A university marine group records ships and whales at sea for weeks at a time. A ship's own noise spoils such recordings, and so does a propeller's. The group needs an underwater glider: a winged vehicle that sinks and rises by changing its buoyancy, and listens on the way. It carries a vector hydrophone (70 mm across, 160 mm long, 0.62 kg), which needs open water around it. A conductivity and temperature probe must sit in the free stream, and a sonar altimeter must see the seabed during a dive.

At the surface the glider reports its position and takes orders by satellite. It must turn either way, both diving and climbing. If its control or main supply fails, it must come up by itself and call for help. No drive may run while it listens.

The group's small workshop has plain machines and will service the gliders. Two people launch and recover each one from a small boat, using slings. They must be able to reach batteries and electronics with hand tools.

| Item | Target or limit |
|---|---|
| Built per year | 20 |
| Working depth | 1,000 m in sea water, density 1.025 |
| Pressure test | 1.25 times the working pressure |
| Glide path | 25° down and up |
| Speed along the path | at least 0.3 m/s |
| Endurance | 30 days of continuous diving |
| Supply for probe and altimeter | 24 V |
| Length, span, height | at most 4.4, 1.35 and 0.55 m |
| Mass, ready to launch | at most 115 kg |
| Aerial at the surface | 300 mm clear of calm water |
| Handling on deck | 150 N across a wing or fin near its tip; 100 N on the aerial |
| Lifting | half the weight at the tail, snatched at 2 g |

**Design reasoning**

**What 1,000 m and 115 kg leave me**

At 1,000 m the sea presses with 1,025 × 9.81 × 1,000 = 10.1 MPa, and the test with 12.6 MPa. The glider must also weigh what it displaces, so the mass limit sets the hull's volume. A cylinder 240 mm across and 2.1 m long holds 95 litres. With everything else that is wetted it floats at about 103 kg. A 200 mm hull would need 3.0 m for the same volume, and with its ends and an aerial behind it would pass 4.4 m. So 240 it is, with a flooded nose and a flooded tail.

I first consider one long tube. With a 10 mm wall it buckles almost like an endless one: 2E/(1−ν²) × (t/D)³ = 12.7 MPa, or 9.5 after a knock-down of 0.75. That fails. An 11 mm wall would just pass, but the electronics would sit deep in a two-metre pipe. I split the hull into three cabins with two rib rings, which stiffen it and also carry the insides.

The fore cabin is the longest, because a sliding battery needs its own length plus its stroke. It gets an 11 mm wall and buckles at an estimated 22 MPa, 16.5 after knock-down. Since buckling goes with the wall to the power 2.5, 10 mm would leave 13.0, too close to the test. The shorter cabins have 10 mm, and their hoop stress at the bore is 2 × 10.1 × 120²/(120² − 110²) = 126 MPa.

All three tubes are 6061-T6. The fore and mid ones are sawn from drawn tube and machined only at their ends. The fore tube's wall has to be drawn to order. Each end is bored to a radius of 111.3 mm for two O-rings, and a wider mouth lets these pass the screw holes without being cut. The aft tube is milled from thick tube, which leaves a ledge standing under each wing. Welded ledges would soften the T6 temper, and bolts through the wall could leak.

**Sinking and rising**

A piston facing the sea is the simplest buoyancy engine. With a 100.3 mm bore it would have to push 7,900 mm² × 10.1 MPa = 80 kN. I pump oil into an outside bladder instead. A pump of 0.15 ml a turn needs 0.15 × 10⁻⁶ × 10.1 × 10⁶/2π = 0.24 N m, about 0.28 with losses. The 95 W motor gives 0.3, so that margin is thin; the pump's torque must be measured before the motor is ordered.

The reservoir's piston travels 150 mm and moves about 1.2 litres, which makes the glider 6 N heavy or 6 N light. A check valve and a normally closed solenoid valve hold the oil without power. To dive, the solenoid valve opens and the hull's vacuum draws the oil in. At 0.35 bar below atmosphere that is 277 N on the piston, against at most 165 N of spring and about 35 N of seal drag. A small gear pump feeds the piston pump, which would otherwise have to suck from oil below atmospheric pressure. Valves, filter and passages share one milled plate, so there are no hoses.

**Steering without moving fins**

At 0.3 m/s the water's dynamic pressure is only 46 Pa. An elevator of 0.02 m² would give about 1 N, and would need a shaft through the skin. I move weight inside instead. Fourteen of the nineteen battery sticks slide ±75 mm on a rail. With carriers and drive they weigh about 16.5 kg, so they shift 12 N m.

The bladder sits in the tail and works against this: losing 6 N of buoyancy 1.07 m aft of the middle costs 6.4 N m in a dive. I estimate that the centre of mass lies about 8 mm below that of buoyancy, which rights the hull with 8.1 N m times the tangent of its pitch. The remaining 5.7 N m therefore hold about 35°.

The slide must work with the hull on end, where it needs about 180 N. A planetary gearmotor of 1.5 N m on a Tr14 × 2 screw gives about 1,000 N. The thread locks itself.

For turning, the sliding battery also rolls ±90° about the hull's axis. Its sticks lie 31 mm off centre, so this takes 13.4 × 9.81 × 0.031 = 4.1 N m. A worm gearmotor of 3.5 N m, geared 4 to 1, gives 13, and the worm holds it.

Rail and battery ride on a 40 mm square tube with a 4 mm wall, in two 6005 bearings 787 mm apart. Under the battery's 162 N in the middle it sags 0.2 mm, and the battery's end plates have 2 mm to the bore. The aft bearing floats in the first rib ring, because the hull shortens at depth.

**Nose and tail**

A hydrophone on a rod ahead of the nose would be the first thing to hit the boat. I hang it inside a flooded half-ellipsoid, in two silicone spiders that let it swing at an estimated 5 Hz. The probe's cell stands 18 mm outside the skin. The altimeter is tilted 25° forward, so it looks straight down in a dive.

The aerial could sit on the fin, but there it would hardly clear the water. I put it on a mast that carries it 876 mm behind the fin. With the battery forward and the bladder full, the tail rises; at 30° the aerial is 440 mm higher than the place where the mast leaves its socket. The mast is 28 × 2 mm tube, and 100 N at 870 mm bends it to 87,000/992 = 88 MPa.

Nose and tail fairings are rotomoulded HDPE, trimmed on a router. Their moulds are simple enough for twenty a year. Polyethylene can't carry the sling, so a printed saddle inside the tail passes that load to an aluminium spine.

The drop weight is 1.5 kg of stainless steel, 1.3 kg in water. An empty bladder leaves the glider only 0.6 kg heavy. A burn wire frees the weight and a spring pushes it out even with the hull on end. A watchdog with its own battery fires the wire and then calls by satellite. That battery stays on until the mission is ended properly, so a crew that pulls the switch plug first sets the watchdog off. A wire that melts would then drop the weight on deck, perhaps on a foot. I therefore buy a release whose wire is eaten away by current through sea water. On deck the guide has drained, so that path is open and the weight stays on. The crew must still end the mission first: the call goes out all the same, and back in the sea the weight would drop.

**Wires that twist and slide**

The nose's wires run aft through the hollow beam and twist in its journals, on smooth acetal liners with rounded mouths. The sliding battery's harness makes a rolling loop, enters the beam through a grommet and leaves along the roll axis. Plug pairs with slack let each cabin part.

**Putting it together**

Beam, rail and roll drive are built on the bench and hung on the front cap. The battery is lifted on from below, and the fore tube slides over it. The electronics tray comes on the first rib ring, then the mid tube, second ring and aft cabin with its filled engine. Eight unevenly spaced M5 screws at each tube end let the sections join at one angle only, and notches take two levers to part a joint. A spent pack is exchanged whole. Trim bars in nose and tail set the balance in a tank.

**Check against the brief**

- Depth and pressure test: to be tested. With tubes gauged to within 0.4 mm of round I estimate first yield at 13.7 MPa, only 9 % above the test. The undercut behind each cap's land peaks at about 205 MPa at depth and 256 in the test, so it may yield locally there: 6061-T6 is only sure to 240. Before release it needs a larger radius, and the tubes a finer buckling sum. The nose sensors are rated for 1,000 m and the depth sensor for 120 bar, so their makers must confirm 12.6 MPa.
- Size: met, 3,912 × 1,190 × 500 mm against 4,400 × 1,350 × 550.
- Mass: met, about 103 kg with oil and wiring against 115.
- Glide path and turning: to be tested; the 35° above is an estimate.
- Speed: to be tested. Along a 25° path 2.5 N pulls. With a drag coefficient of 0.4 on 0.045 m², that gives about 0.5 m/s.
- Endurance: to be tested. 19 × 24 V × 11 Ah = 5.0 kWh, or 7 W over 30 days. Pumping takes about 2.2 W of it at 0.5 m/s: 3 minutes at 24 V × 4.8 A in every 2.6 hours. What the electronics draw from the other 4.8 W is still to be added up.
- Supply for probe and altimeter: not shown; 24 V is nominal and falls as the cells drain. Unless both accept that, the main board needs a converter.
- Silence: all drives hold their place unpowered, but the program that rests them during recording isn't in the model yet.
- Hydrophone and altimeter: to be tested through the nose's 4 mm skin, which may need a thinner patch.
- Aerial height: to be tested.
- Rising after a failure: to be tested in the tank, with salt water, which the release's wire needs. Should the battery stick aft with the bladder empty, 12 + 6.4 N m outdo the lost weight's 15.8 and drown the aerial, so the bladder must fill before the battery slides aft.
- Handling and lifting: to be tested. The wings reach about 130 MPa, the lower fin 47 and the tail frame 80, all well below yield at 240. The printed socket and saddle, the lower fin's acetal foot and the glued joints still need a load test.
- Launch by two: open; 52 kg each calls for a davit, and I must ask if the boat has one.
- Volume: twenty a year suits these processes. Only the fairings and the bladder need moulds.

design.py (build123d, millimetres) builds the pieces and their assembly, and ends with product, the parts list, where each made piece names the folder of its shop programs. Its other words: bodies: what moves as one, the first standing still; joins: how the copies of a body hold; joints: a tree, each at 0 in the pose drawn; holds_by: the pair that keeps a setting, or hand, or load; stops: copies that meet at the end of a range; couples: gears, screws, belts and cables; springs: their two ends; cables: drawn only; order: each copy with the way it comes from, and how far; show: about six seconds of the product at work; yearly: how many are made in a year; spec: the ratings, loads, sizes and flows of such a product; drives: what moves each axis; balances: it walks, flies, swims or balances; unit: two parts of one bought reducer or screw; harnesses: wires and cables with their ends, holds and runs, cut to length. Part 1 of 4:

FILE: design.py
"""Acoustic underwater glider. Stations run aft along x from the nose tip; (y, z) pairs are measured from the hull's axis."""

import math
from functools import cache

from build123d import *


def polar(radius, *angles, about=(0, 0)):
    return [(about[0] + radius * math.cos(math.radians(a)), about[1] + radius * math.sin(math.radians(a))) for a in angles]


def grid(across, high, about=(0, 0)):
    return [(about[0] + u * across / 2, about[1] + v * high / 2) for u in (-1, 1) for v in (-1, 1)]


# ---- Standards: ISO metric threads, clearance holes, ISO 4762 heads and keys
PITCH = {3: 0.5, 4: 0.7, 5: 0.8, 6: 1, 8: 1.25, 10: 1.5}
CLEAR = {3: 3.4, 4: 4.5, 5: 5.5, 6: 6.6, 8: 9}
HEAD = {3: 5.5, 4: 7, 5: 8.5, 6: 10, 8: 13}
KEY = {3: 2.5, 4: 3, 5: 4, 6: 5, 8: 6}
SMALL_KEY = {3: 2, 4: 2.5, 5: 3, 6: 4}
SUNK = 0.2  # countersunk heads lie this far under the surface
PORT_D, PORT_PITCH, PORT_DRILL, PORT_L = 11.11, 1.27, 9.9, 12.7  # 7/16-20 UNF port of a subsea connector
SMA_D, SMA_PITCH = 6.35, 0.71  # 1/4-36 UNS body of an SMA adapter
SHAFT_D, SHAFT_FLAT, SHAFT_BORE = 8, 3, 8.02  # all motor shafts, their flat from the axis, and the F8 bore of their hubs
PIN_HOLE, PIN_SLIP = 5.98, 6.1  # reamed for a 6 m6 dowel, and the hole that slips over it

# ---- Skin
AXIS = 250  # the hull's axis over the floor: half the fins' span
HULL_R = 120
NOSE_L, MIDBODY, TAIL_L = 450, 2100, 435
TAIL_X = NOSE_L + MIDBODY
FAIRING_LAP = 20
TAIL_ROWS = [(FAIRING_LAP, HULL_R), (100, 117), (200, 105), (300, 82), (380, 51), (TAIL_L, 22)]
TAIL_ENDS = [(80, -1), (5, -3)]  # the way the cone's outline runs at its first and last row
FAIRING_WALL = 4
FAIRING_SCREWS = range(30, 390, 60)
DRAINS, DRAIN_D = (280, 340, 400), 10  # under the nose
NOSE_VENT_X, VENT_D = 420, 5  # air leaves the nose and the antenna rod here
HATCH_X, HATCH_W, HATCH_R, HATCH_PLAY, HATCH_SCREWS = 320, 90, 12, 0.8, (-14, 14)  # to starboard, for the probe and for a hand to the plugs
SLOT_X, SLOT_KNEE, SLOT_END, SLOT_HALF, SLOT_END_HALF, SLOT_R = 2750, 2920, 2953, 44.5, 34, 6.5
WING_X, WING_ROOT, WING_TIP, WING_REACH, WING_T = 2250, 178, 95, 595, 5
WING_GAP, WING_CHAMFER = 0.3, 2.5
WING_SCREWS, WING_SCREW_Y = (-60, -35, -5, 30, 60), 131  # unevenly spaced, so that a wing fits its own side only
LEDGE_X, LEDGE_L, LEDGE_T, LEDGE_Y, LEDGE_FILLET = 2345, 150, 12, 138, 4  # under each wing, in one piece with the aft tube
LEDGE_Z = -(WING_T + LEDGE_T) / 2
EDGE_R = 2  # on the wings' and fins' edges
FIN_END, FIN_TIP, FIN_SWEEP, FIN_T = 2950, 147, 12, 5
LOWER_FIN_ROOT = 34  # inside the fairing
SOCKET_HALF, SOCKET_FOOT, SOCKET_TOP, SOCKET_BLEND, SOCKET_WALL = 43, 33, 148, (17, 124), 3
TANG_X, TANG_L, TANG_H = 2865, 140, 40  # the upper fin's tang
ANTENNA_Z, ROD_D, ROD_BORE, ROD_X = 78, 28, 24, 2816
SOCKET_SEAMS, SEAM_W = [(SOCKET_HALF, ANTENNA_Z), SOCKET_BLEND], 1.6  # fine grooves along each side, under and over its round shoulder
RADOME_X, RADOME_D, RADOME_L, DOME_L, DOME_R = 3746, 31, 148, 18, 14.5

# ---- Pressure hull
HULL_WALL, FORE_WALL = 10, 11  # the long fore cabin has the thicker wall: it buckles at 22 MPa, 16.5 after the usual knock-down, against 10.1 at 1,000 m
ROUNDNESS = 0.4  # each tube is gauged to lie so near a true circle; none then yields under 13.7 MPa, and the hull is proved at 12.6
JOINTS = (1350, 2000)  # the rib rings
LAND, CAP_LAND = 6, 16  # the bands of a ring and of a cap on which the tubes butt
SEAL_R, SEAL_L = 111.3, 45
MOUTH_R, MOUTH_L, MOUTH_CHAMFER, RAMP_ANGLE = 112.5, 16.5, 0.5, 20  # the O-rings pass the screw holes free, and a ramp behind these squeezes them
RAMP_L = (MOUTH_R - SEAL_R) / math.tan(math.radians(RAMP_ANGLE))
SPIGOT_R, SPIGOT_L, PILOT_R, PILOT_L = SEAL_R - 0.05, 40, MOUTH_R - 0.1, MOUTH_L - 0.5
GROOVES, GROOVE_R, GROOVE_W, CORD = (21, 30), 108.5, 4.8, 3.5
HULL_SEAL_BORE = 212  # stretched 2.4 % onto the groove's root, and squeezed 19 %
HULL_SCREW_AT, HULL_SCREW_TAP = 11, 10
HULL_SCREWS = [22.5, 72, 108] + [157.5 + 45 * k for k in range(5)]  # the top pair stands closer, so that the sections join at one angle only
PRY_NOTCHES, PRY_W, PRY_H = (45, 225), 20, 4  # two levers part a joint here
CAP_FLOOR, CAP_DEPTH, CAP_MOUTH_R, CAP_ROOT_R, CAP_FILLET = 26, CAP_LAND + SPIGOT_L, 106, 95, 4  # 95 MPa in the floor at 1,000 m
NECK_R, NECK_L, NECK_FILLET = 110, 5, 3  # the round undercut behind a cap's land: 205 MPa at its peak
WEB_T, RIB_R, RING_BORE_R, SPOKE_W = 14, 93, 103, 16
FLOAT_SEAT, FLOAT_CATCH, FLOAT_LEAD_IN = 47.1, 3.5, 6  # the aft bearing slides in this seat, which closes by 0.09 at depth; a cone leads it in
TUBES = {"fore": (NOSE_L + CAP_LAND, JOINTS[0] - LAND / 2), "mid": (JOINTS[0] + LAND / 2, JOINTS[1] - LAND / 2), "aft": (JOINTS[1] + LAND / 2, TAIL_X - CAP_LAND)}
TUBE_ENDS = [(x, way) for ends in TUBES.values() for x, way in zip(ends, (1, -1))]
FRONT_WET, FRONT_DRY, AFT_DRY, AFT_WET = NOSE_L + CAP_FLOOR, NOSE_L + CAP_DEPTH, TAIL_X - CAP_DEPTH, TAIL_X - CAP_FLOOR
FRONT_PORTS = polar(62, 60, 20, -60, -20)  # hydrophone, probe, altimeter, on/off plug
VACUUM_PORT, COAX_PORT, RELEASE_PORT, DEPTH_PORT = (-62, 0), (79, 18), (79, -16), (-80, 10)
CONNECTOR_H, PORT_SLEEVE, PLUG_L = 22, CAP_DEPTH - CAP_FLOOR + 1, 30
ANODE_AT, ANODE_D, ANODE_H = (-40, 70), 20, 15
LEAK_AT, LEAK_SCREWS = (0, -102), [(-12, 0), (12, 0)]  # low on each cap, where water gathers in a dive and in a climb

# ---- Frames in the flooded ends
PILLARS, PILLAR_L, PILLAR_AF, PILLAR_THREAD = polar(81, 90, 210, 330), 156, 12, 12
FRAME_T, WASHER_T, SMALL_WASHER_T = 8, 1.6, 1
WATER_HOLES, WATER_HOLE_D = polar(46, 40) + polar(58, 132), 36
SENSOR_PLATE_X = FRONT_WET - PILLAR_L - FRAME_T
HYDROPHONE_X, HYDROPHONE_D, HYDROPHONE_L = 285, 70, 160
SPIDERS, SPIDER_T, SPIDER_GROOVE = (35, 115), 8, 1  # ahead of the hydrophone's base, either side of its centre
SPIDER_BORE, SPIDER_EYE_BORE = 66, 7.8  # stretched 3 % in their grooves
SPIDER_HUB_R, SPIDER_EYE_R, SPIDER_LOOP_W, SPIDER_LAP = 39, 7.5, 3, 2  # in water it swings at about 5 Hz in every direction
POST_R, POST_ANGLES, POST_D, POST_L = 72, (60, 180, 300), 10, 150
POSTS, POST_GROOVES = polar(POST_R, *POST_ANGLES), [SENSOR_PLATE_X - HYDROPHONE_X + z for z in SPIDERS]
PROBE_AT, PROBE_SCREWS, PROBE_LIFT, PROBE_STALK = (70, 0), [(0, -14), (0, 14)], 22, 22
ALTIMETER_AT, ALTIMETER_SCREWS, ALTIMETER_LIFT, GLIDE_ANGLE = (0, -76), [(-10, 0), (10, 0)], 40, 25
TAIL_PILLAR_L, TAIL_PILLAR_AF, TAIL_STUD_L, TAIL_STUD_TAP = 152, 18, 25, 15  # the glider may be lifted by a sling under the tail saddle, just ahead of the lower fin
BULKHEAD_X, BULKHEAD_T, BULKHEAD_ARM = AFT_WET + TAIL_PILLAR_L, 12, 28
SPINE_X, SPINE_END, SPINE_W, SPINE_Z = BULKHEAD_X + BULKHEAD_T, 2932, 30, 21
SPINE_TOP, SPINE_LOW = SPINE_Z + SPINE_W / 2, SPINE_Z - SPINE_W / 2
SPINE_SCREWS = grid(16, 16)
SADDLE_X, SADDLE_T, SADDLE_H, SADDLE_PLAY = 2772, 16, 36, 0.2  # the tail fairing rests on it, and it bears on the spine's underside
SADDLE_BOLTS, SADDLE_SCREWS, SADDLE_INSERT = [(SADDLE_X, -9), (SADDLE_X, 9)], (232, 308), (4, 8)
FOOT_X, FOOT_L, FOOT_H, FOOT_SLOT, FOOT_PLAY = 2857, 150, 31, 16, 0.3
TAIL_BOLTS = grid(120, 19, (FOOT_X, 0))
FIN_SCREWS, FIN_SCREW_Z = (-45, 0, 45), SPINE_LOW - FOOT_H + 7
WEIGHT_X, WEIGHT_D, WEIGHT_H, RELEASE_H = 2720, 60, 68, 44  # 1.32 kg in water: twice what an empty bladder leaves the glider heavy
WEIGHT_SLOT_X = 2670  # the tail fairing is open from here
WEIGHT_PINS, SPANNER_HOLE = [(-18, 0), (18, 0)], (5.2, 6)  # a pin spanner screws the weight onto the release
GUIDE_D, GUIDE_BORE, GUIDE_L, GUIDE_NECK_D, GUIDE_NECK_L, GUIDE_HOLE, GUIDE_ROOF = 68, 63, 110, 48, 16, 26, 20  # it leads the weight to the skin
GUIDE_SCREWS, GUIDE_NOTCH, RELEASE_LEAD, RELEASE_GLAND = [(-18.5, 0), (18.5, 0)], (9, 13), 8, 16
RELEASE_STUD, RELEASE_THREAD, RELEASE_HOLE = SPINE_W + 14, 20, 8.4  # through the spine to a lock nut
RELEASE_PEG_X, RELEASE_PEG, RELEASE_PEG_HOLE = 8.5, (3, 5), (3.2, 7)  # the peg turns the release's lead to the guide's notch
EJECTOR_D, EJECTOR_WIRE, EJECTOR_COILS, EJECTOR_FREE, EJECTOR_L = 60, 2.5, 3, 100, RELEASE_H - GUIDE_ROOF  # 45 N, and still 7 as the weight leaves
TAIL_ADAPTER_AT, ADAPTER_L, ADAPTER_BACK = (64, 12), BULKHEAD_T + 7, 10  # clear of the full bladder, and in reach through the lower slot before the weight goes in
BLADDER_R, BLADDER_L, BLADDER_FOLD = 57, 102, 44  # 0.59 litres as drawn; rolled right out it holds 1.2 and is 148 long
BLADDER_WALL, BLADDER_FLANGE, BLADDER_BUTTON = 1.5, 3, 6  # empty, its thick end bridges the oil port against the sea
RUNNELS, RUNNEL_D, RUNNEL_H = polar(52, *range(30, 390, 60)), 6, 1.2  # grooves in the cap drain the fold under that end
CLAMP_R, CLAMP_T, CLAMP_SCREWS = 70, 4, polar(64.5, *[22.5 + 45 * k for k in range(8)])
LIMITER_D, LIMITER_H = 6, 2.5  # sleeves in the flange stop the clamp at 17 % squeeze
TRIM_BAR, TRIM_HOLES = (85, 30, 10), (-35, 35)  # added or taken off in the tank, 170 g each in water
NOSE_TRIM, NOSE_TRIM_Z, TAIL_TRIM, TAIL_TRIM_X, TAIL_TRIM_Z = 2, -28, (2, 3), 2795, 17
NOSE_STUD_L, TAIL_TRIM_STUD_L = 90, 150  # room for six bars in the nose and five a side in the tail

# ---- Roll axis
STANDOFF_L = 60
RETAINER_X, RETAINER_T, RETAINER_R = FRONT_DRY + STANDOFF_L, 6, HULL_R - FORE_WALL - 1.5
RETAINER_POSTS = polar(92, 30, 150, 270)
BEAM_BEARING = (25, 47, 12)  # 6005
BEARING_SHOULDER = 3.5  # behind the retaining ring's front face
MODULE, GEAR_TEETH, PINION_TEETH, GEAR_W, BACKLASH = 1.5, 72, 18, 10, 0.08
GEAR_CENTRES = MODULE * (GEAR_TEETH + PINION_TEETH) / 2
ROLL_MOTOR_AT, ROLL_SENSOR_AT = polar(GEAR_CENTRES, -50, 180)
ROLL_MOTOR_SCREWS, ROLL_SENSOR_SCREWS = grid(48, 30, (-11, 0)), grid(32, 32)
PINION_X, PINION_HUB, PINION_L, PINION_SCREW = RETAINER_X + 2, 8, 20, 4
STOP_R, STOP_ANGLE, ROLL_RANGE = 40, 102, 90
JOURNAL_PILOT, JOURNAL_NECK, COLLAR_T, JOURNAL_PLUG, JOURNAL_BORE = 31, 17.5, 8, 36, 19
LINER_BORE, LINER_L, LINER_TIGHT, LINER_FLANGE_D, LINER_PROUD, LINER_MOUTHS = 16.5, 38, 0.08, 23, 2.5, (2, 0.6)  # pressed in from both ends: the wires twist on smooth acetal with rounded mouths
COLLAR_SCREWS, PLUG_SCREWS = polar(24, 0, 90, 180, 270), (9, 27)
BEAM_W, BEAM_WALL, BEAM_L, TIE_HOLE = 40, 4, 724, 6
FRONT_JOURNAL_X = RETAINER_X + BEARING_SHOULDER
BEAM_X = FRONT_JOURNAL_X + JOURNAL_NECK + COLLAR_T
BEAM_END = BEAM_X + BEAM_L
AFT_JOURNAL_X = BEAM_END + COLLAR_T + JOURNAL_NECK
GEAR_X = BEAM_X - COLLAR_T - GEAR_W
BEAM_SLOT_X, BEAM_TIES = 1255, (702, 1218)  # the carriage's harness enters the beam, and the trunk is tied in it
BEAM_SLOT, GROMMET_WALL, GROMMET_LIP = (44, 20), 1.5, 2.5
ROLL_BOARD_AT, TRUNK_POST_AT, TRUNK_POST_L = (0, 62), (34, 7), 45

# ---- Batteries
STICK_D, STICK_L, STICK_PLAY = 34, 499, 0.4  # eight D cells in one sleeve
PACK_R, BUS_R, BUS_T = 105, 90, 0.5
SKID_R = HULL_R - FORE_WALL - 2  # while the cabin is open, the moving battery's end plates rest on the bore and carry the beam
MOVING_STICKS = polar(85, *[157.5 + 25 * k for k in range(10)]) + polar(50, *[195 + 50 * k for k in range(4)])
FIXED_STICKS = MOVING_STICKS[3:7] + polar(50, 270)
MOVING_RODS, FIXED_RODS, PACK_ROD_L = polar(97.5, 170, 270, 10), polar(97.5, 195, 270, 345), 530
CELL_FRAME_T, END_PLATE_T, FRAME_PITCH = 12, 8, 128
FRAMES = (-FRAME_PITCH, 0, FRAME_PITCH)
SPACER_D, SPACER_WALL, SPACER_L = 8, 1.2, FRAME_PITCH - CELL_FRAME_T
PACK_HALF = STICK_L / 2 + BUS_T
MOVING_X, FIXED_X = 960, sum(JOINTS) / 2
MOVING_TAB, FIXED_TAB = (70, 62), (45, 6)  # tips of the bus plates' solder tabs

# ---- Pitch axis; stations on the carriage count from the battery's middle
STROKE = 75
RAIL_L, RAIL_SCREWS = 452, range(-220, 221, 40)  # miniature profile rail 15
CARRIAGE_TOP, CARRIAGE_SCREWS = BEAM_W / 2 + 16, grid(20, 25)
LIMIT_L, LIMIT_W, LIMIT_H, LIMIT_SCREWS = 20, 44, 12, (-9, 9)
LIMITS = (-(RAIL_L + LIMIT_L) / 2, (RAIL_L + LIMIT_L) / 2)
BRACKET_T, BRACKET_W, HANGER_Y = 5, 104, 31
DECK = CARRIAGE_TOP + BRACKET_T
SWITCH_AT, SWITCH_PITCH, SWITCH_L = (22.5, 20), 0.5, 25  # outward from an end carriage's middle: it trips at 75.5, and the hard stop is at 77
PITCH_BOARD_X = -208
LOOM_Y, FRONT_TIES, DRIVE_TIES, AFT_TIES = 48, (-25, 12), (-12, 60), (-14, 20)
SCREW_Z, LEAD, SCREW_CLEARANCE = 66, 2, 22
BLOCK_W, BLOCK_H, BLOCK_BOLT_Y = 46, 45, 18
MOTOR_MOUNT_X, MOTOR_MOUNT_T, PITCH_MOTOR_L, PITCH_MOTOR_BOSS, PITCH_MOTOR_SCREWS = 16, 8, 96.5, 22, polar(14, 45, 135, 225, 315)
COUPLING_D, COUPLING_L, COUPLING_SCREWS, PITCH_COUPLING_X = 18, 24, (6, 18), 25
SCREW_BEARING = (10, 26, 8)  # 6000
BLOCK_X, BLOCK_T, BEARING_COVER_T, BEARING_COVER_SCREWS = 57, 20, 2, grid(20, 28)
NUT_X, NUT_SCREWS = MOVING_X + 182, polar(12.5, 45, 135, 225, 315)
ANCHOR_X, ANCHOR_T, SEAT = BEAM_END + COLLAR_T, 10, 2
SLEEVE_D, SLEEVE_BORE, SLEEVE_L = 32, 18, ANCHOR_X + SEAT - NUT_X
WIRE_BOX, WIRE_BOX_SCREWS = (32, 28, 36), (-10, 10)  # draw-wire sensor
WIRE_BOX_X, WIRE_Y, WIRE_Z = 55, -38, DECK + WIRE_BOX[2] / 2

# ---- Electronics
BOARD_T, BOARD_LIFT, BOARD_RIM = 1.6, 8, 4
NODE_BOARD, MAIN_BOARD = (80, 60), (150, 100)
TRAY_RAIL_W, TRAY_RAIL_Y = 15, 72
TRAY_RAIL_L = JOINTS[1] - JOINTS[0] - WEB_T
TRAY_L, TRAY_W, TRAY_T, TRAY_Z = 610, 159, 3, -TRAY_RAIL_W / 2
MAIN_BOARD_AT = (150, 0)  # from the tray's middle, like the units below
UNITS = {"recorder": ((-185, -38), (80, 48, 26)), "compass": ((-90, -42), (36, 32, 14)), "backup": ((24, -42), (62, 34, 32)), "modem": ((20, 32), (60, 40, 16))}
UNIT_EAR, UNIT_FLANGE, JACK_H = 5, 2, 8
UNIT_SOCKET_Z = 5  # JST PH sockets lie so far under a unit's top; each has its end face, its place across that, and its pins
UNIT_SOCKETS = {"recorder": {"audio": (-1, -12, 7), "deck": (-1, 12, 5), "bus": (1, 8, 6)}, "compass": {"bus": (1, 8, 4)}, "modem": {"bus": (1, 8, 5)}}
TRAY_LANES = {"trunk": (-8, (-60, 45)), "carriage": (4, (-60, 45)), "instruments": (-20, (-110, -30, 45)), "pack": (58, (-200, -60, 60)), "engine": (-30, (285,)), "coax": (36, (272,))}

# ---- Buoyancy engine
VALVE_T, VALVE_W, VALVE_LOW, VALVE_TOP, VALVE_R = 36, 124, -88, 103, 108
VALVE_X = AFT_DRY - VALVE_T
VALVE_SCREWS, VALVE_PINS, VALVE_PIN_L, DRIVER_HOLE = grid(106, 82, (0, -37)), [(-50, 55), (50, 55)], 16, 12
OUTLET_AT, PUMP_AT, RESERVOIR_AT = (0, -20), (0, -60), (0, 44)
CARTRIDGE_Y = 40
FILTER_AT, RELIEF_AT = (-CARTRIDGE_Y, PUMP_AT[1]), (CARTRIDGE_Y, PUMP_AT[1])
SOLENOID_AT, CHECK_AT = (-CARTRIDGE_Y, OUTLET_AT[1]), (CARTRIDGE_Y, OUTLET_AT[1])
TANK_PORT, BLEED_PORT, PUMP_PORT_Y, OIL_PORT_D = (-CARTRIDGE_Y, 22), (0, 90), 8, 5
GALLERY_D, SHALLOW, DEEP, RISER = 7, 15.5, 29, 65
VALVE_POCKET_AT, VALVE_POCKET, VALVE_POCKET_H = (0, 38), (64, 84, 9), 28  # lightens the plate behind the reservoir
BOOST_Z, BOOST_PORT_PITCH = -50, 20  # on the plate's port side: it draws the oil at 0.6 bar, and feeds the piston pump at 2.6
BOOST_HEAD, BOOST_MOTOR, BOOST_SCREWS, BOOST_GRIP = (35, 34, 23), (22, 45), (9, DEEP), 16
BOOST_IN, BOOST_OUT = BOOST_Z - BOOST_PORT_PITCH / 2, BOOST_Z + BOOST_PORT_PITCH / 2
BOOST_WAYS = [  # mouth, way in, length; the boost pump covers both mouths
    ((-VALVE_W / 2, BOOST_IN, DEEP), (1, 0, 0), VALVE_W / 2 - CARTRIDGE_Y + 1),  # filter to boost pump
    ((-VALVE_W / 2, BOOST_OUT, DEEP), (1, 0, 0), VALVE_W / 2 - PUMP_PORT_Y + 5),  # boost pump inward
]
TANK_WAY = ((*SOLENOID_AT, SHALLOW), (0, 1, 0), TANK_PORT[1] - SOLENOID_AT[1] + 3)  # the first gallery runs on to the reservoir, one step narrower
GALLERIES = [  # mouth, way in, length
    ((-CARTRIDGE_Y, VALVE_LOW, SHALLOW), (0, 1, 0), RISER),  # solenoid valve to filter
    ((-PUMP_PORT_Y, VALVE_LOW, DEEP), (0, 1, 0), BOOST_OUT - VALVE_LOW),  # on from the boost pump to the pump's inlet
    ((VALVE_W / 2, PUMP_AT[1], DEEP), (-1, 0, 0), VALVE_W / 2 + PUMP_PORT_Y),  # relief valve back to the pump's inlet
    ((VALVE_W / 2, PUMP_AT[1], SHALLOW), (-1, 0, 0), VALVE_W / 2 - PUMP_PORT_Y + 1),  # pump to relief valve
    ((CARTRIDGE_Y, VALVE_LOW, SHALLOW), (0, 1, 0), RISER),  # on to the check valve
    ((VALVE_W / 2, OUTLET_AT[1], DEEP), (-1, 0, 0), VALVE_W / 2 + 1),  # check valve to bladder
    ((-VALVE_W / 2, OUTLET_AT[1], DEEP), (1, 0, 0), VALVE_W / 2 + 1),  # bladder to solenoid valve
    ((0, VALVE_TOP, SHALLOW), (0, -1, 0), VALVE_TOP - BLEED_PORT[1] + 3),  # fills and bleeds the reservoir at its highest point
]
PUMP_W, PUMP_L, PUMP_SCREWS, PUMP_POSTS = 36, 30, grid(26, 26), grid(50, 40)
PUMP_PLATE_T, PUMP_MOTOR_L, PUMP_MOTOR_BOSS, PUMP_MOTOR_SCREWS = 6, 95, 25, polar(19, 0, 90, 180, 270)
PUMP_STANDOFF_L, PUMP_SHAFT_L, PUMP_MOTOR_SHAFT_L = 65, 13, 21
PUMP_MOTOR_X = VALVE_X - PUMP_STANDOFF_L - PUMP_PLATE_T
OLDHAM_D, OLDHAM_L, OLDHAM_HUB = 20, 26, 10  # the shafts' ends stand 7 apart, each 0.5 short of the disc
OLDHAM_SCREWS = (OLDHAM_HUB / 2, OLDHAM_L - OLDHAM_HUB / 2)
PUMP_COUPLING_X = (PUMP_MOTOR_X + PUMP_MOTOR_SHAFT_L + VALVE_X - PUMP_L - PUMP_SHAFT_L - OLDHAM_L) / 2
RESERVOIR_D, RESERVOIR_WALL, RESERVOIR_BORE, PISTON_L, PISTON_CROWN, PISTON_STROKE = 110, 5, 100.3, 60, 10, 75
RESERVOIR_L, RESERVOIR_SEAT = 2 * PISTON_STROKE + PISTON_L, RESERVOIR_D + 0.3
RESERVOIR_X = VALVE_X + SEAT - RESERVOIR_L
PISTON_X = RESERVOIR_X + PISTON_STROKE
RESERVOIR_RODS, RESERVOIR_ROD_L = polar(62, 30, 150, 270, about=RESERVOIR_AT), 232
FACE_SEAL_R, FACE_CORD, FACE_GROOVE_W, FACE_GROOVE_H = 52.5, 2, 2.9, 1.5
SPRING_D, SPRING_WIRE, SPRING_COILS, SPRING_FREE = 54, 3.2, 8.5, 250  # 41 to 165 N: more than the seal's drag of 35, less than the hull's vacuum of 280
SPRING_L = PISTON_STROKE + PISTON_L - PISTON_CROWN
COVER_T, COVER_W, COVER_SLOT = 6, 146, (56, -35)
COVER_X = RESERVOIR_X + SEAT - COVER_T
PUMP_BOARD_AT = (0, -58)

LOW, HIGH = (Align.CENTER, Align.CENTER, Align.MIN), (Align.CENTER, Align.CENTER, Align.MAX)


# ---- Features that many pieces share
def broken(corners):
    """The points of an outline; a corner with a third number is chamfered by that much."""
    points = []
    for before, corner, after in zip(corners[-1:] + corners, corners, corners[1:] + corners[:1]):
        here = Vector(corner[:2])
        ends = [here + (Vector(other[:2]) - here).normalized() * corner[2] for other in (before, after)] if len(corner) > 2 else [here]
        points += [(p.X, p.Y) for p in ends]
    return points


def half_section(corners):
    """The sketch of a turned piece, from (radius, z) corners."""
    with BuildSketch(Plane.XZ) as sketch:
        Polygon(*broken(corners), align=None)
    return sketch.sketch


def on_top(z, points):
    return Locations(*[Pos(*p, z) for p in points])


def from_below(z, points):
    return Locations(*[Pos(*p, z) * Rot(180, 0, 0) for p in points])


def facing(normal, points):
    return Locations(*[Plane(origin=p, z_dir=normal).location for p in points])


def round_z(radius, levels, angles):
    return Locations(*[Rot(0, 0, a) * Pos(radius, 0, z) * Rot(0, 90, 0) for z in levels for a in angles])


def round_x(radius, x, angles):
    return Locations(*[Rot(a - 90, 0, 0) * Pos(x, 0, radius) for a in angles])


def shifted(points, by):
    return [(u + by[0], v + by[1]) for u, v in points]


def drilled(d, depth):
    Hole(d / 2, depth)
    with Locations((0, 0, -depth)):
        Cone(0, d / 2, 0.3 * d, align=HIGH, mode=Mode.SUBTRACT)


def tapped(d, depth, pitch=None):
    """A blind thread with its deeper core hole."""
    pitch = pitch or PITCH[d]
    Hole(d / 2, depth)
    drilled(round(d - pitch + 0.01, 1), depth + round(1.7 * pitch, 1))


def countersunk(d, depth):
    with Locations((0, 0, 1)):
        CounterSinkHole(CLEAR[d] / 2, 1.12 * d + SUNK + 1, depth + 1, 90)


def seat(d, depth):
    """A flat-bottomed recess with a lead-in."""
    Hole(d / 2, depth)
    Cone(d / 2, d / 2 + 0.3, 0.3, align=HIGH, mode=Mode.SUBTRACT)


def flat(z0, z1):
    """The flat on a motor shaft."""
    with Locations((SHAFT_FLAT + SHAFT_D / 2, 0, z0)):
        Box(SHAFT_D, SHAFT_D, z1 - z0, align=LOW, mode=Mode.SUBTRACT)


def hexagon(across, z):
    with BuildSketch(Plane.XY.offset(z)) as sketch:
        RegularPolygon(across / 2, 6, major_radius=False)
    return sketch.sketch


def board_holes(size, about=(0, 0)):
    return grid(size[0] - 2 * BOARD_RIM, size[1] - 2 * BOARD_RIM, about)


def unit_ears(name):
    at, size = UNITS[name]
    return [(at[0] + way * (size[0] / 2 + UNIT_EAR), at[1]) for way in (-1, 1)]


def inside_of(curve, wall, count=24):
    """Points one wall inside a meridian that runs aft."""
    return [curve @ (k / count) + (curve % (k / count)).cross(Vector(0, 0, 1)) * wall for k in range(count + 1)]


@cache
def nose_body(wall=0, beyond=0):
    """The half ellipsoid, or the room inside it; over the cap it is a cylinder, which may run on aft."""
    a, b = NOSE_L - 1.15 * wall, HULL_R - wall
    with BuildPart() as body:
        with BuildSketch():
            with Locations((NOSE_L, 0)):
                Ellipse(a, b / math.sqrt(1 - (FAIRING_LAP / a) ** 2))
            with Locations((NOSE_L - FAIRING_LAP, 0)):
                Rectangle(NOSE_L, 2 * HULL_R, align=(Align.MAX, Align.MIN), mode=Mode.INTERSECT)
                Rectangle(FAIRING_LAP + beyond, b, align=Align.MIN)
        revolve(axis=Axis.X)
    return body.part


def tail_meridian():
    with BuildLine() as meridian:
        Spline(*TAIL_ROWS, tangents=TAIL_ENDS)
    return meridian.edge()


@cache
def over_saddle(depth):
    """The places of the two screws that draw the tail fairing onto its saddle: square to the cone, so deep under its skin, from its seam."""
    meridian = tail_meridian()
    spot = meridian.find_intersection_points(Axis((SADDLE_X - TAIL_X, 0, 0), (0, 1, 0)))[0]
    skin = Plane(spot, x_dir=(0, 0, 1), z_dir=Vector(0, 0, 1).cross(meridian.tangent_at(spot))).location
    return [Rot(angle, 0, 0) * skin * Pos(0, 0, -depth) for angle in SADDLE_SCREWS]


SADDLE_SKIN, SADDLE_HEADS, SADDLE_INSERTS = (over_saddle(depth) for depth in (0, SUNK, FAIRING_WALL + 2 * SADDLE_PLAY))


@cache
def tail_body(wall=0, beyond=0):
    """The tail cone from its seam, or the room inside it; over the cap it is a cylinder, which may run on forward."""
    points = inside_of(tail_meridian(), wall)
    with BuildPart() as body:
        with BuildSketch() as outline:
            with BuildLine():
                Spline(*points, tangents=TAIL_ENDS)
                Polyline(points[-1], (points[-1].X, 0), (-beyond, 0), (-beyond, HULL_R - wall), points[0])
            make_face()
            split(bisect_by=Plane.YZ.offset(TAIL_L - wall), keep=Keep.BOTTOM)
            fillet(outline.vertices().group_by(Axis.X)[-1].sort_by(Axis.Y)[-1], 7 - wall)
        revolve(axis=Axis.X)
    return body.part


def hatch_outline(play=0):
    """Seen from the side; it runs out aft, so that the fairing slides on past the probe."""
    with BuildSketch(Plane.XZ) as outline:
        with Locations((HATCH_X + play, 0)):
            RectangleRounded(NOSE_L - HATCH_X + 2 * HATCH_R, HATCH_W - 2 * play, HATCH_R - play, align=(Align.MIN, Align.CENTER))
    return outline.sketch


def make_nose_fairing():
    with BuildPart() as nose:
        add(nose_body())
        add(nose_body(FAIRING_WALL, 5), mode=Mode.SUBTRACT)
        extrude(hatch_outline(), 2 * HULL_R, dir=(0, 1, 0), mode=Mode.SUBTRACT)
        with round_x(HULL_R, NOSE_L - FAIRING_LAP / 2, FAIRING_SCREWS):
            countersunk(4, 6)
        with facing((0, 0, -1), [(x, 0, -HULL_R) for x in DRAINS]):
            Hole(DRAIN_D / 2, 30)
        with on_top(HULL_R, [(NOSE_VENT_X, 0)]):
            Hole(VENT_D / 2, 30)
    return nose.part


def make_nose_hatch():
    with BuildPart() as hatch:
        add(nose_body())
        add(nose_body(FAIRING_WALL, 5), mode=Mode.SUBTRACT)
        extrude(hatch_outline(HATCH_PLAY), 2 * HULL_R, dir=(0, 1, 0), mode=Mode.INTERSECT)
        with round_x(HULL_R, NOSE_L - FAIRING_LAP / 2, HATCH_SCREWS):
            countersunk(4, 6)
        with facing((0, 1, 0), [(SENSOR_PLATE_X + FRAME_T + PROBE_LIFT, HULL_R, PROBE_AT[1])]):
            Hole(PROBE_STALK / 2 + 1.5)
    return hatch.part


def tail_slot(below):
    """The opening for a fin, seen from above; the lower one runs on round the drop weight."""
    front = WEIGHT_SLOT_X if below else SLOT_X
    side = [(front, SLOT_HALF), (SLOT_KNEE, SLOT_HALF), (SLOT_END, SLOT_END_HALF)]
    with BuildSketch() as slot:
        Polygon(*[(x - TAIL_X, -y) for x, y in side], *[(x - TAIL_X, y) for x, y in side[::-1]], align=None)
        fillet(slot.vertices(), SLOT_R)
    return slot.sketch


def make_tail_fairing():
    with BuildPart() as tail:
        add(tail_body())
        add(tail_body(FAIRING_WALL, 5), mode=Mode.SUBTRACT)
        extrude(tail_slot(False), HULL_R, dir=(0, 0, 1), mode=Mode.SUBTRACT)
        extrude(tail_slot(True), HULL_R, dir=(0, 0, -1), mode=Mode.SUBTRACT)
        with round_x(HULL_R, FAIRING_LAP / 2, FAIRING_SCREWS):
            countersunk(4, 6)
        with Locations(*SADDLE_SKIN):
            countersunk(4, 6)
    return tail.part


# ---- Pressure hull
def hull_tube(name, wall=HULL_WALL):
    length, bore = TUBES[name][1] - TUBES[name][0], HULL_R - wall
    mouth = [(bore, SEAL_L), (SEAL_R, SEAL_L), (SEAL_R, MOUTH_L + RAMP_L), (MOUTH_R, MOUTH_L), (MOUTH_R, 0, MOUTH_CHAMFER), (HULL_R, 0)]
    with BuildPart() as tube:
        revolve(Rot(0, 0, -90) * half_section(mouth + [(r, length - z, *c) for r, z, *c in mouth[::-1]]), Axis.Z)
        with round_z(HULL_R, (0, length), PRY_NOTCHES):
            Box(2 * PRY_H, PRY_W, 2 * HULL_WALL, mode=Mode.SUBTRACT)
        with round_z(HULL_R, (HULL_SCREW_AT, length - HULL_SCREW_AT), HULL_SCREWS):  # outside the seals
            countersunk(5, HULL_WALL + 2)
    return tube.part


def make_fore_tube():
    return hull_tube("fore", FORE_WALL)


def make_mid_tube():
    return hull_tube("mid")


def ledge_outline():
    """Seen from the side of the aft tube."""
    with BuildSketch(Plane.YZ) as outline:
        with Locations((LEDGE_Z, LEDGE_X - TUBES["aft"][0])):
            SlotOverall(LEDGE_L, LEDGE_T, rotation=90)
    return outline.sketch


def make_aft_tube():
    """The wings are bolted through two ledges, so that no hole enters the pressure wall."""
    with BuildPart() as tube:
        extrude(ledge_outline(), LEDGE_Y, both=True)
        Cylinder(HULL_R - HULL_WALL / 2, MIDBODY, mode=Mode.SUBTRACT)
        add(hull_tube("aft"))
        middle = LEDGE_X - TUBES["aft"][0]
        fillet([e for e in tube.edges() if abs((e @ 0.5).Z - middle) < LEDGE_L / 2 + 1 and abs(abs((e @ 0.5).X) - HULL_R) < 2], LEDGE_FILLET)
        with facing((0, 1, 0), [(side * WING_SCREW_Y, 0, middle + x) for side in (-1, 1) for x in WING_SCREWS]):
            Hole(CLEAR[5] / 2)
    return tube.part


def spigot(z):
    """From a land's edge along the pilot that takes the screws, and a narrower band with two O-ring grooves and a 15 degree lead-in."""
    grooves = [p for g in GROOVES for p in ((SPIGOT_R, z + g), (GROOVE_R, z + g), (GROOVE_R, z + g + GROOVE_W), (SPIGOT_R, z + g + GROOVE_W))]
    return [(HULL_R, z), (PILOT_R, z), (PILOT_R, z + PILOT_L), (SPIGOT_R, z + PILOT_L + RAMP_L), *grooves, (SPIGOT_R, z + SPIGOT_L - 2), (SPIGOT_R - 0.5, z + SPIGOT_L)]


RING_HALF = [*spigot(LAND / 2), (RING_BORE_R, LAND / 2 + SPIGOT_L, 0.5), (RING_BORE_R, 24), (RIB_R, 20), (RIB_R, WEB_T / 2)]
RING_SEAT = [(FLOAT_SEAT / 2, WEB_T / 2, 0.3), (FLOAT_SEAT / 2, FLOAT_LEAD_IN - WEB_T / 2), (FLOAT_SEAT / 2 + FLOAT_CATCH, -WEB_T / 2)]
RIB_RING = RING_HALF + RING_SEAT + [(r, -z, *c) for r, z, *c in RING_HALF[::-1]]
LAP_R = HULL_R - FAIRING_WALL - 0.3


def cap_corners(way):
    """A cap is a plug, dished on its wet side; way is 1 where its dry side lies toward +z."""
    corners = [(0, CAP_FLOOR), (CAP_ROOT_R, CAP_FLOOR), (CAP_MOUTH_R, -FAIRING_LAP), (LAP_R, -FAIRING_LAP, 1), (LAP_R, 0), (HULL_R, 0), *spigot(CAP_LAND), (0, CAP_DEPTH)]
    return [(r, way * z, *c) for r, z, *c in corners]


def ring_windows():
    with BuildSketch() as windows:
        Circle(RIB_R - 3)
        Circle(31, mode=Mode.SUBTRACT)
        Rectangle(2 * HULL_R, SPOKE_W, mode=Mode.SUBTRACT)
        Rectangle(10, 2 * HULL_R, mode=Mode.SUBTRACT)
        fillet(windows.vertices(), 9)
    return windows.sketch


def make_rib_ring():
    with BuildPart() as ring:
        revolve(half_section(RIB_RING), Axis.Z)
        extrude(ring_windows(), WEB_T, both=True, mode=Mode.SUBTRACT)
        with from_below(-WEB_T / 2, [(-TRAY_RAIL_Y, 0), (TRAY_RAIL_Y, 0)]):
            countersunk(6, WEB_T + 1)
        with round_z(PILOT_R, (-LAND / 2 - HULL_SCREW_AT, LAND / 2 + HULL_SCREW_AT), HULL_SCREWS):
            tapped(5, HULL_SCREW_TAP)
    return ring.part


def cap_undercut(way):
    """The section of the round undercut between land and pilot; it runs out at 45 degrees."""
    rise = HULL_R - NECK_R
    with BuildSketch(Plane.XZ) as undercut:
        Polygon(*[(NECK_R + r, way * (CAP_LAND + z)) for r, z in ((0, 0), (rise, 0), (rise, NECK_L + rise), (0, NECK_L))], align=None)
        fillet(undercut.vertices().group_by(Axis.X)[0], NECK_FILLET)
    return undercut.sketch


def end_cap(way, ports, pillar_thread):
    with BuildPart() as cap:
        revolve(half_section(cap_corners(way)), Axis.Z)
        fillet([e for e in cap.edges().filter_by(GeomType.CIRCLE) if abs(e.radius - CAP_ROOT_R) < 0.1], CAP_FILLET)
        revolve(cap_undercut(way), Axis.Z, mode=Mode.SUBTRACT)
        with round_z(PILOT_R, [way * (CAP_LAND + HULL_SCREW_AT)], HULL_SCREWS):
            tapped(5, HULL_SCREW_TAP)
        with round_z(LAP_R, [-way * FAIRING_LAP / 2], [*FAIRING_SCREWS, *(HATCH_SCREWS if way > 0 else ())]):
            Hole(4 / 2, 14)
        with facing((0, 0, -way), [(*p, way * CAP_FLOOR) for p in PILLARS]):
            tapped(*pillar_thread)
        with facing((0, 0, -way), [(*ANODE_AT, way * CAP_FLOOR)]):
            tapped(6, 12)
        with facing((0, 0, -way), [(*p, way * CAP_FLOOR) for p in ports]):
            Hole(PORT_D / 2, 15)
            Hole(PORT_DRILL / 2)
        with facing((0, 0, way), [(*p, way * CAP_DEPTH) for p in shifted(LEAK_SCREWS, LEAK_AT)]):
            tapped(3, 6)
    return cap.part


def make_front_cap():
    with BuildPart() as cap:
        add(end_cap(1, [*FRONT_PORTS, VACUUM_PORT], (8, PILLAR_TAP)))
        with on_top(CAP_DEPTH, RETAINER_POSTS):
            tapped(6, 12)
    return cap.part


def make_aft_cap():
    with BuildPart() as cap:
        add(end_cap(-1, [COAX_PORT, RELEASE_PORT, DEPTH_PORT], (10, TAIL_STUD_TAP)))
        with from_below(-CAP_DEPTH, VALVE_SCREWS):
            tapped(6, 16)
        with from_below(-CAP_DEPTH, VALVE_PINS):
            drilled(PIN_HOLE, VALVE_PIN_L / 2 + 1)
        with on_top(-CAP_FLOOR, CLAMP_SCREWS):
            tapped(4, 11)
        with on_top(-CAP_FLOOR, [OUTLET_AT]):
            Hole(OIL_PORT_D / 2)
        for far in RUNNELS:
            run = Vector(far) - Vector(OUTLET_AT)
            along = Plane((*OUTLET_AT, RUNNEL_D / 2 - RUNNEL_H - CAP_FLOOR), x_dir=run, z_dir=(0, 0, 1))
            with BuildSketch(along):
                Rectangle(run.length, RUNNEL_D, align=(Align.MIN, Align.CENTER))
                with Locations((run.length, 0)):
                    Circle(RUNNEL_D / 2)
                split(bisect_by=Plane.XZ)
            revolve(axis=Axis(along.origin, run), mode=Mode.SUBTRACT)
    return cap.part


def make_port_wing():
    """From the root's leading edge, on the hull's axis."""
    root = HULL_R + WING_GAP
    with BuildPart() as plate:
        with BuildSketch():
            Polygon((WING_ROOT - WING_TIP, -WING_REACH), (WING_ROOT, -WING_REACH), (WING_ROOT, -root), (0, -root), align=None)
        extrude(amount=WING_T / 2, both=True)
        fillet([e for e in plate.edges() if abs(e.center().Z) > 1 and abs(e.center().Y) > root + 1], EDGE_R)
        with BuildSketch(Plane.YZ):
            with Locations((-root, -WING_T / 2)):
                RegularPolygon(WING_CHAMFER, 4)
        extrude(amount=WING_ROOT + 1, both=True, mode=Mode.SUBTRACT)
        with on_top(WING_T / 2, [(LEDGE_X - WING_X + x, -WING_SCREW_Y) for x in WING_SCREWS]):
            countersunk(5, WING_T + 1)
    return plate.part


def make_starboard_wing():
    with BuildPart() as plate:
        mirror(make_port_wing(), Plane.XZ)
    return plate.part


def leading_edge(height):
    """A fin's leading edge ahead of its trailing edge, at a height from the hull's axis."""
    return -FIN_TIP - (AXIS - height) * math.tan(math.radians(FIN_SWEEP))


def fin(root, tang):
    """A fin lying flat, trailing edge on x = 0 and span along y; its wetted edges are rounded."""
    with BuildPart() as plate:
        with BuildSketch() as outline:
            Polygon((0, root), (0, AXIS), (-FIN_TIP, AXIS), (leading_edge(root), root), *tang, align=None)
            fillet([v for v in outline.vertices() if any(math.dist((v.X, v.Y), p) < 0.1 for p in tang)], 3.2)
        extrude(amount=FIN_T / 2, both=True)
        fillet([e for e in plate.edges() if abs(e.center().Z) > 1 and e.center().Y > root + 1], EDGE_R)
    return plate.part


def tang_corners(x, length, root, end):
    return [(x - FIN_END + u * length / 2, z) for u, z in ((-1, root), (-1, end), (1, end), (1, root))]


def make_upper_fin():
    return fin(SOCKET_TOP, tang_corners(TANG_X, TANG_L, SOCKET_TOP, SOCKET_TOP - TANG_H))


def make_lower_fin():
    with BuildPart() as plate:
        add(fin(LOWER_FIN_ROOT, tang_corners(FOOT_X, FOOT_L, LOWER_FIN_ROOT, FOOT_H - FOOT_SLOT - SPINE_LOW)))
        with Locations(*[(FOOT_X - FIN_END + x, -FIN_SCREW_Z) for x in FIN_SCREWS]):
            Hole(CLEAR[4] / 2)
    return plate.part


def make_fin_foot():
    with BuildPart() as foot:
        Box(FOOT_L, SPINE_W, FOOT_H, align=HIGH)
        with Locations((0, 0, -FOOT_H)):
            Box(FOOT_L, FIN_T + FOOT_PLAY, FOOT_SLOT, align=LOW, mode=Mode.SUBTRACT)
        with Locations(*shifted(TAIL_BOLTS, (-FOOT_X, 0))):
            Hole(CLEAR[5] / 2)
        with facing((0, 1, 0), [(x, SPINE_W / 2, FIN_SCREW_Z - SPINE_LOW) for x in FIN_SCREWS]):  # the screws draw the cheeks onto the fin
            Hole(CLEAR[4] / 2, SPINE_W / 2)
            Hole(4 / 2)
    return foot.part


def socket_section(wall):
    """Upright sides and round shoulders that sweep up into the fin; with a wall, the flooded room inside."""
    half, blend = SOCKET_HALF - wall, (SOCKET_BLEND[0] - wall / 2, SOCKET_BLEND[1] - wall)
    with BuildSketch(Plane.YZ) as sketch:
        with BuildLine():
            Polyline((0, SOCKET_FOOT - wall), (half, SOCKET_FOOT - wall), (half, ANTENNA_Z))
            edge = TangentArc((half, ANTENNA_Z), blend, tangent=(0, 1))
            if not wall:
                edge = TangentArc(blend, (FIN_T / 2 + 1.5, SOCKET_TOP), tangent=edge % 1)
            Polyline(edge @ 1, (0, (edge @ 1).Y), (0, SOCKET_FOOT - wall))
        make_face()
        mirror(about=Plane.YZ)
    return sketch.sketch


def socket_body(wall):
    with BuildPart() as body:
        extrude(socket_section(wall), 2 * FIN_TIP, both=True)
        with BuildSketch(Plane.XZ):
            Polygon((-wall, 0), (-wall, AXIS), (leading_edge(AXIS) + wall, AXIS), (leading_edge(0) + wall, 0), align=None)
        extrude(amount=HULL_R, both=True, mode=Mode.INTERSECT)
    return body.part


def make_antenna_socket():
    depth, bolts = FIN_END - ROD_X, shifted(TAIL_BOLTS, (-FIN_END, 0))
    with BuildPart() as socket:
        add(socket_body(0))
        add(socket_body(SOCKET_WALL), mode=Mode.SUBTRACT)
        with BuildSketch(Plane.YZ.offset(-1)):  # the rod's sleeve and the fin's web
            with Locations((0, ANTENNA_Z)):
                Circle(ROD_D / 2 + 4)
                Rectangle(FIN_T + 2 * SOCKET_WALL, SOCKET_BLEND[1] - ANTENNA_Z, align=(Align.CENTER, Align.MIN))
        extrude(amount=-165)
        with on_top(SOCKET_FOOT, {(x, 0) for x, _ in bolts}):  # two feet straddle the spine
            Box(14, SPINE_W + 8, ANTENNA_Z - SOCKET_FOOT, align=LOW)
        with Locations((SPINE_END - FIN_END + 1, 0, SPINE_TOP)):
            Box(2 * FIN_TIP, SPINE_W + 0.6, 10, align=(Align.MAX, Align.CENTER, Align.MAX), mode=Mode.SUBTRACT)
        with from_below(SPINE_TOP, bolts):
            Hole(6 / 2, 13)
        with facing((1, 0, 0), [(0, 0, ANTENNA_Z)]):
            CounterSinkHole(ROD_D / 2 + 0.15, ROD_D / 2 + 0.8, depth, 90)
            Hole(7, 2 * FIN_TIP)
        with Locations((TANG_X - FIN_END, 0, SOCKET_TOP)):
            Box(TANG_L + 7, FIN_T + 0.3, TANG_H + 0.5, align=HIGH, mode=Mode.SUBTRACT)
        with facing((1, 0, 0), [(0, side * y, z) for side in (-1, 1) for y, z in SOCKET_SEAMS]):
            Hole(SEAM_W / 2)
        with facing((1, 0, 0), [(0, y, SOCKET_BLEND[1] - 7) for y in (-11, 11)]):  # air vents
            Hole(2.5, 5)
    return socket.part


def make_antenna_rod():
    with BuildPart() as rod:
        Cylinder(ROD_D / 2, RADOME_X - ROD_X, align=LOW)
        Hole(ROD_BORE / 2)
        with round_z(ROD_D / 2, [RADOME_X - ROD_X - RADOME_SPIGOT - VENT_D], [0]):
            Hole(VENT_D / 2, ROD_D / 2)
    return rod.part


ELEMENT_D, ELEMENT_L, ELEMENT_SEAT, RADOME_SPIGOT = 19, 56, 80, 20
RADOME = [(6, -RADOME_SPIGOT, 0.5), (ROD_BORE / 2 - 0.1, -RADOME_SPIGOT, 1), (ROD_BORE / 2 - 0.1, 0), (RADOME_D / 2, 0, 1.5), (RADOME_D / 2, RADOME_L, 0.3),
          (10, RADOME_L, 0.5), (10, ELEMENT_SEAT), (6, ELEMENT_SEAT)]
DOME_PLUG = [(0, -8), (9.9, -8, 0.5), (9.9, 0), (RADOME_D / 2, 0, 0.3)]


def make_radome():
    with BuildPart() as radome:
        revolve(half_section(RADOME), Axis.Z)
    return radome.part

def make_radome_cap():
    with BuildPart() as cap:
        revolve(half_section(DOME_PLUG + [(RADOME_D / 2, DOME_L), (0, DOME_L)]), Axis.Z)
        fillet(cap.edges().filter_by(GeomType.CIRCLE).sort_by(Axis.Z)[-1], DOME_R)
    return cap.part


# ---- Frames in the flooded ends
PILLAR_NECK, PILLAR_TAP = 2.5, 14
PILLAR_STUD = [(0, -PILLAR_THREAD), (4, -PILLAR_THREAD, 0.8), (4, -PILLAR_NECK), (3.1, -PILLAR_NECK), (3.1, 0), (0, 0)]  # M8


def make_frame_pillar():
    with BuildPart() as pillar:
        extrude(hexagon(PILLAR_AF, 0), PILLAR_L)
        revolve(half_section(PILLAR_STUD), Axis.Z)
        with Locations((0, 0, PILLAR_L)):
            tapped(6, PILLAR_TAP)
    return pillar.part


def make_sensor_plate():
    with BuildPart() as plate:
        with BuildSketch():
            Circle(97)
            Circle(14, mode=Mode.SUBTRACT)
            with Locations(*WATER_HOLES):
                Circle(WATER_HOLE_D / 2, mode=Mode.SUBTRACT)
        extrude(amount=FRAME_T)
        with Locations(*PILLARS, *[(y, NOSE_TRIM_Z) for y in TRIM_HOLES]):
            Hole(CLEAR[6] / 2)
        with Locations(*POSTS, *shifted(PROBE_SCREWS, PROBE_AT), *shifted(ALTIMETER_SCREWS, ALTIMETER_AT)):
            Hole(CLEAR[4] / 2)
    return plate.part


def spider_grooves(radius, stations):
    """The (radius, z) corners of the grooves in which the spiders sit."""
    return [(radius - deep, z + side * SPIDER_T / 2) for z in stations for deep, side in ((0, -1), (SPIDER_GROOVE, -1), (SPIDER_GROOVE, 1), (0, 1))]


CAGE_POST = [(0, 0), (POST_D / 2, 0), *spider_grooves(POST_D / 2, POST_GROOVES), (POST_D / 2, POST_L, 1.5), (0, POST_L)]


def make_cage_post():
    with BuildPart() as post:
        revolve(half_section(CAGE_POST), Axis.Z)
        with from_below(0, [(0, 0)]):
            tapped(4, 10)
    return post.part


def make_hydrophone_spider():
    """A hub round the hydrophone, and three soft loops to eyes on the posts."""
    inner, outer = SPIDER_HUB_R - SPIDER_LAP, POST_R - SPIDER_EYE_R + SPIDER_LAP
    with BuildPart() as spider:
        with BuildSketch() as outline:
            Circle(SPIDER_HUB_R)
            Circle(SPIDER_BORE / 2, mode=Mode.SUBTRACT)
            with Locations(*polar((inner + outer) / 2, *POST_ANGLES)):
                Circle((outer - inner) / 2)
                Circle((outer - inner) / 2 - SPIDER_LOOP_W, mode=Mode.SUBTRACT)
            with Locations(*POSTS):
                Circle(SPIDER_EYE_R)
                Circle(SPIDER_EYE_BORE / 2, mode=Mode.SUBTRACT)
            fillet([v for v in outline.vertices() if len({round(e.radius, 1) for e in outline.edges() if e.distance_to(v) < 0.01}) > 1], 0.8)
        extrude(amount=SPIDER_T)
    return spider.part


def make_tail_pillar():
    with BuildPart() as pillar:
        extrude(hexagon(TAIL_PILLAR_AF, 0), TAIL_PILLAR_L)
        with from_below(0, [(0, 0)]):
            tapped(10, TAIL_STUD_TAP)
        with Locations((0, 0, TAIL_PILLAR_L)):
            tapped(8, 19)
    return pillar.part


def make_tail_bulkhead():
    with BuildPart() as plate:
        with BuildSketch():
            for end in (*PILLARS, TAIL_ADAPTER_AT):
                SlotCenterPoint(((Vector(end) + Vector(0, SPINE_Z)) / 2), end, BULKHEAD_ARM if end in PILLARS else 16)
            with Locations((0, SPINE_Z)):
                Circle(30)
        extrude(amount=BULKHEAD_T)
        with Locations(*PILLARS):
            Hole(CLEAR[8] / 2)
        with from_below(0, shifted(SPINE_SCREWS, (0, SPINE_Z))):  # flush, as the full bladder comes close
            countersunk(5, BULKHEAD_T + 1)
        with Locations(TAIL_ADAPTER_AT):
            Hole(SMA_D / 2)
    return plate.part


def make_tail_spine():
    with BuildPart() as spine:
        Box(SPINE_END - SPINE_X, SPINE_W, SPINE_W, align=(Align.MIN, Align.CENTER, Align.CENTER))
        with facing((-1, 0, 0), [(0, *p) for p in SPINE_SCREWS]):
            tapped(5, 15)
        with Locations(*shifted(TAIL_BOLTS, (-SPINE_X, 0))):
            Hole(CLEAR[5] / 2)
        with Locations((WEIGHT_X - SPINE_X, 0)):
            Hole(RELEASE_HOLE / 2)
        with from_below(-SPINE_W / 2, [(WEIGHT_X + RELEASE_PEG_X - SPINE_X, 0)]):
            drilled(*RELEASE_PEG_HOLE)
        with from_below(-SPINE_W / 2, shifted(SADDLE_BOLTS, (-SPINE_X, 0))):
            tapped(5, 15)
        with from_below(-SPINE_W / 2, shifted(GUIDE_SCREWS, (WEIGHT_X - SPINE_X, 0))):
            tapped(4, 12)
        with facing((0, 1, 0), [(TAIL_TRIM_X - SPINE_X + x, 0, TAIL_TRIM_Z - SPINE_Z) for x in TRIM_HOLES]):
            Hole(CLEAR[6] / 2)
    return spine.part


def make_tail_saddle():
    """An arch over the lower fin; its two legs end in the shape of the tail fairing's inside, either side of the slot."""
    neck, low, edge = SPINE_W / 2 - 1, SPINE_LOW - SADDLE_H, SLOT_HALF + 2
    side = [(neck, SPINE_LOW), (neck, 0), (HULL_R, low), (HULL_R, -HULL_R), (edge, -HULL_R), (edge, 2 * low), (neck + 4, low)]
    with BuildPart() as saddle:
        with BuildSketch(Plane.YZ.offset(SADDLE_X - TAIL_X)) as outline:
            Polygon(*[(-y, z) for y, z in side], *side[::-1], align=None)
            fillet([v for v in outline.vertices() if abs(v.X) < HULL_R and -HULL_R < v.Y < SPINE_LOW], 3)
        extrude(amount=SADDLE_T / 2, both=True)
        add(tail_body(FAIRING_WALL + SADDLE_PLAY), mode=Mode.INTERSECT)
        with Locations(*shifted(SADDLE_BOLTS, (-TAIL_X, 0))):
            Hole(CLEAR[5] / 2)
        with Locations(*SADDLE_SKIN):
            Hole((SADDLE_INSERT[0] + 1) / 2, FAIRING_WALL + SADDLE_INSERT[1] + 2)
    return saddle.part


def make_trim_bar():
    with BuildPart() as bar:
        Box(*TRIM_BAR, align=LOW)
        with Locations(*[(x, 0) for x in TRIM_HOLES]):
            Hole(CLEAR[6] / 2)
    return bar.part


DROP_WEIGHT = [(0, -WEIGHT_H), (WEIGHT_D / 2, -WEIGHT_H, 3), (WEIGHT_D / 2, 0, 1), (0, 0)]


def make_drop_weight():
    with BuildPart() as weight:
        revolve(half_section(DROP_WEIGHT), Axis.Z)
        tapped(6, 12)
        with from_below(-WEIGHT_H, WEIGHT_PINS):
            drilled(*SPANNER_HOLE)
    return weight.part


WEIGHT_GUIDE = [(GUIDE_BORE / 2, -GUIDE_L, 1), (GUIDE_D / 2, -GUIDE_L), (GUIDE_D / 2, -GUIDE_NECK_L, 0.5), (GUIDE_NECK_D / 2, -GUIDE_NECK_L), (GUIDE_NECK_D / 2, 0, 0.5), (GUIDE_HOLE / 2, 0),
                (GUIDE_HOLE / 2, -GUIDE_ROOF), (GUIDE_BORE / 2, -GUIDE_ROOF)]


def make_weight_guide():
    with BuildPart() as guide:
        revolve(half_section(WEIGHT_GUIDE), Axis.Z)
        Box(GUIDE_NOTCH[0], GUIDE_D, GUIDE_NOTCH[1], align=(Align.CENTER, Align.MIN, Align.MAX), mode=Mode.SUBTRACT)  # for the release's cable
        with Locations(*GUIDE_SCREWS):
            Hole(CLEAR[4] / 2)
    return guide.part


def make_ejector_spring():
    with BuildPart() as spring:
        Cylinder(EJECTOR_D / 2, EJECTOR_L, align=LOW)
        Hole(EJECTOR_D / 2 - EJECTOR_WIRE)
    return spring.part


def bladder_side(inner):
    """The (radius, z) corners of the bladder's wet or oily side. Half full, its end is rolled in on itself."""
    w, floor = BLADDER_WALL * inner, BLADDER_L - BLADDER_FOLD - BLADDER_BUTTON * inner
    return [(BLADDER_R - w, BLADDER_FLANGE * (not inner)), (BLADDER_R - 2 - w, BLADDER_L - w), (BLADDER_R - 10 + w, BLADDER_L - w), (BLADDER_R - 11 + w, floor), (0, floor)]


def bladder_body(inner):
    """All that the wet side encloses, or the oil."""
    corners, w = bladder_side(inner), BLADDER_WALL * inner
    with BuildPart() as body:
        with BuildSketch(Plane.XZ) as outline:
            Polygon((0, 0), *([] if inner else [(CLAMP_R, 0), (CLAMP_R, BLADDER_FLANGE)]), *corners, align=None)
            for corner, radius in zip(corners[1:4], (3.8 - w, 3.8 - w, 6 + w)):
                fillet(outline.vertices().sort_by_distance((*corner, 0))[0], radius)
        revolve(axis=Axis.Z)
    return body.part


def make_bladder():
    with BuildPart() as bladder:
        add(bladder_body(False))
        add(bladder_body(True), mode=Mode.SUBTRACT)
        with Locations(*CLAMP_SCREWS):
            Hole(LIMITER_D / 2)
    return bladder.part


def make_bladder_clamp():
    with BuildPart() as ring:
        Cylinder(CLAMP_R, CLAMP_T, align=LOW)
        Hole(BLADDER_R + 1)
        with Locations(*CLAMP_SCREWS):
            Hole(CLEAR[4] / 2)
    return ring.part


# ---- Roll axis
SEAT_R, BORE_CLIP_Z, BORE_CLIP_W, SHAFT_CLIP_W = BEAM_BEARING[1] / 2, BEARING_SHOULDER - BEAM_BEARING[2], 1.85, 1.3
PINION_HOLE, RETAINER_WINDOW, GEAR_HOLE = 31, 41, 18
RETAINER = [(SEAT_R, -14, 0.5), (29, -14, 0.5), (29, 0), (RETAINER_R, 0, 0.5), (RETAINER_R, RETAINER_T, 1), (21, RETAINER_T, 0.3), (21, BEARING_SHOULDER), (SEAT_R, BEARING_SHOULDER),
            (SEAT_R, BORE_CLIP_Z), (24.75, BORE_CLIP_Z), (24.75, BORE_CLIP_Z - BORE_CLIP_W), (SEAT_R, BORE_CLIP_Z - BORE_CLIP_W)]  # DIN 472 groove
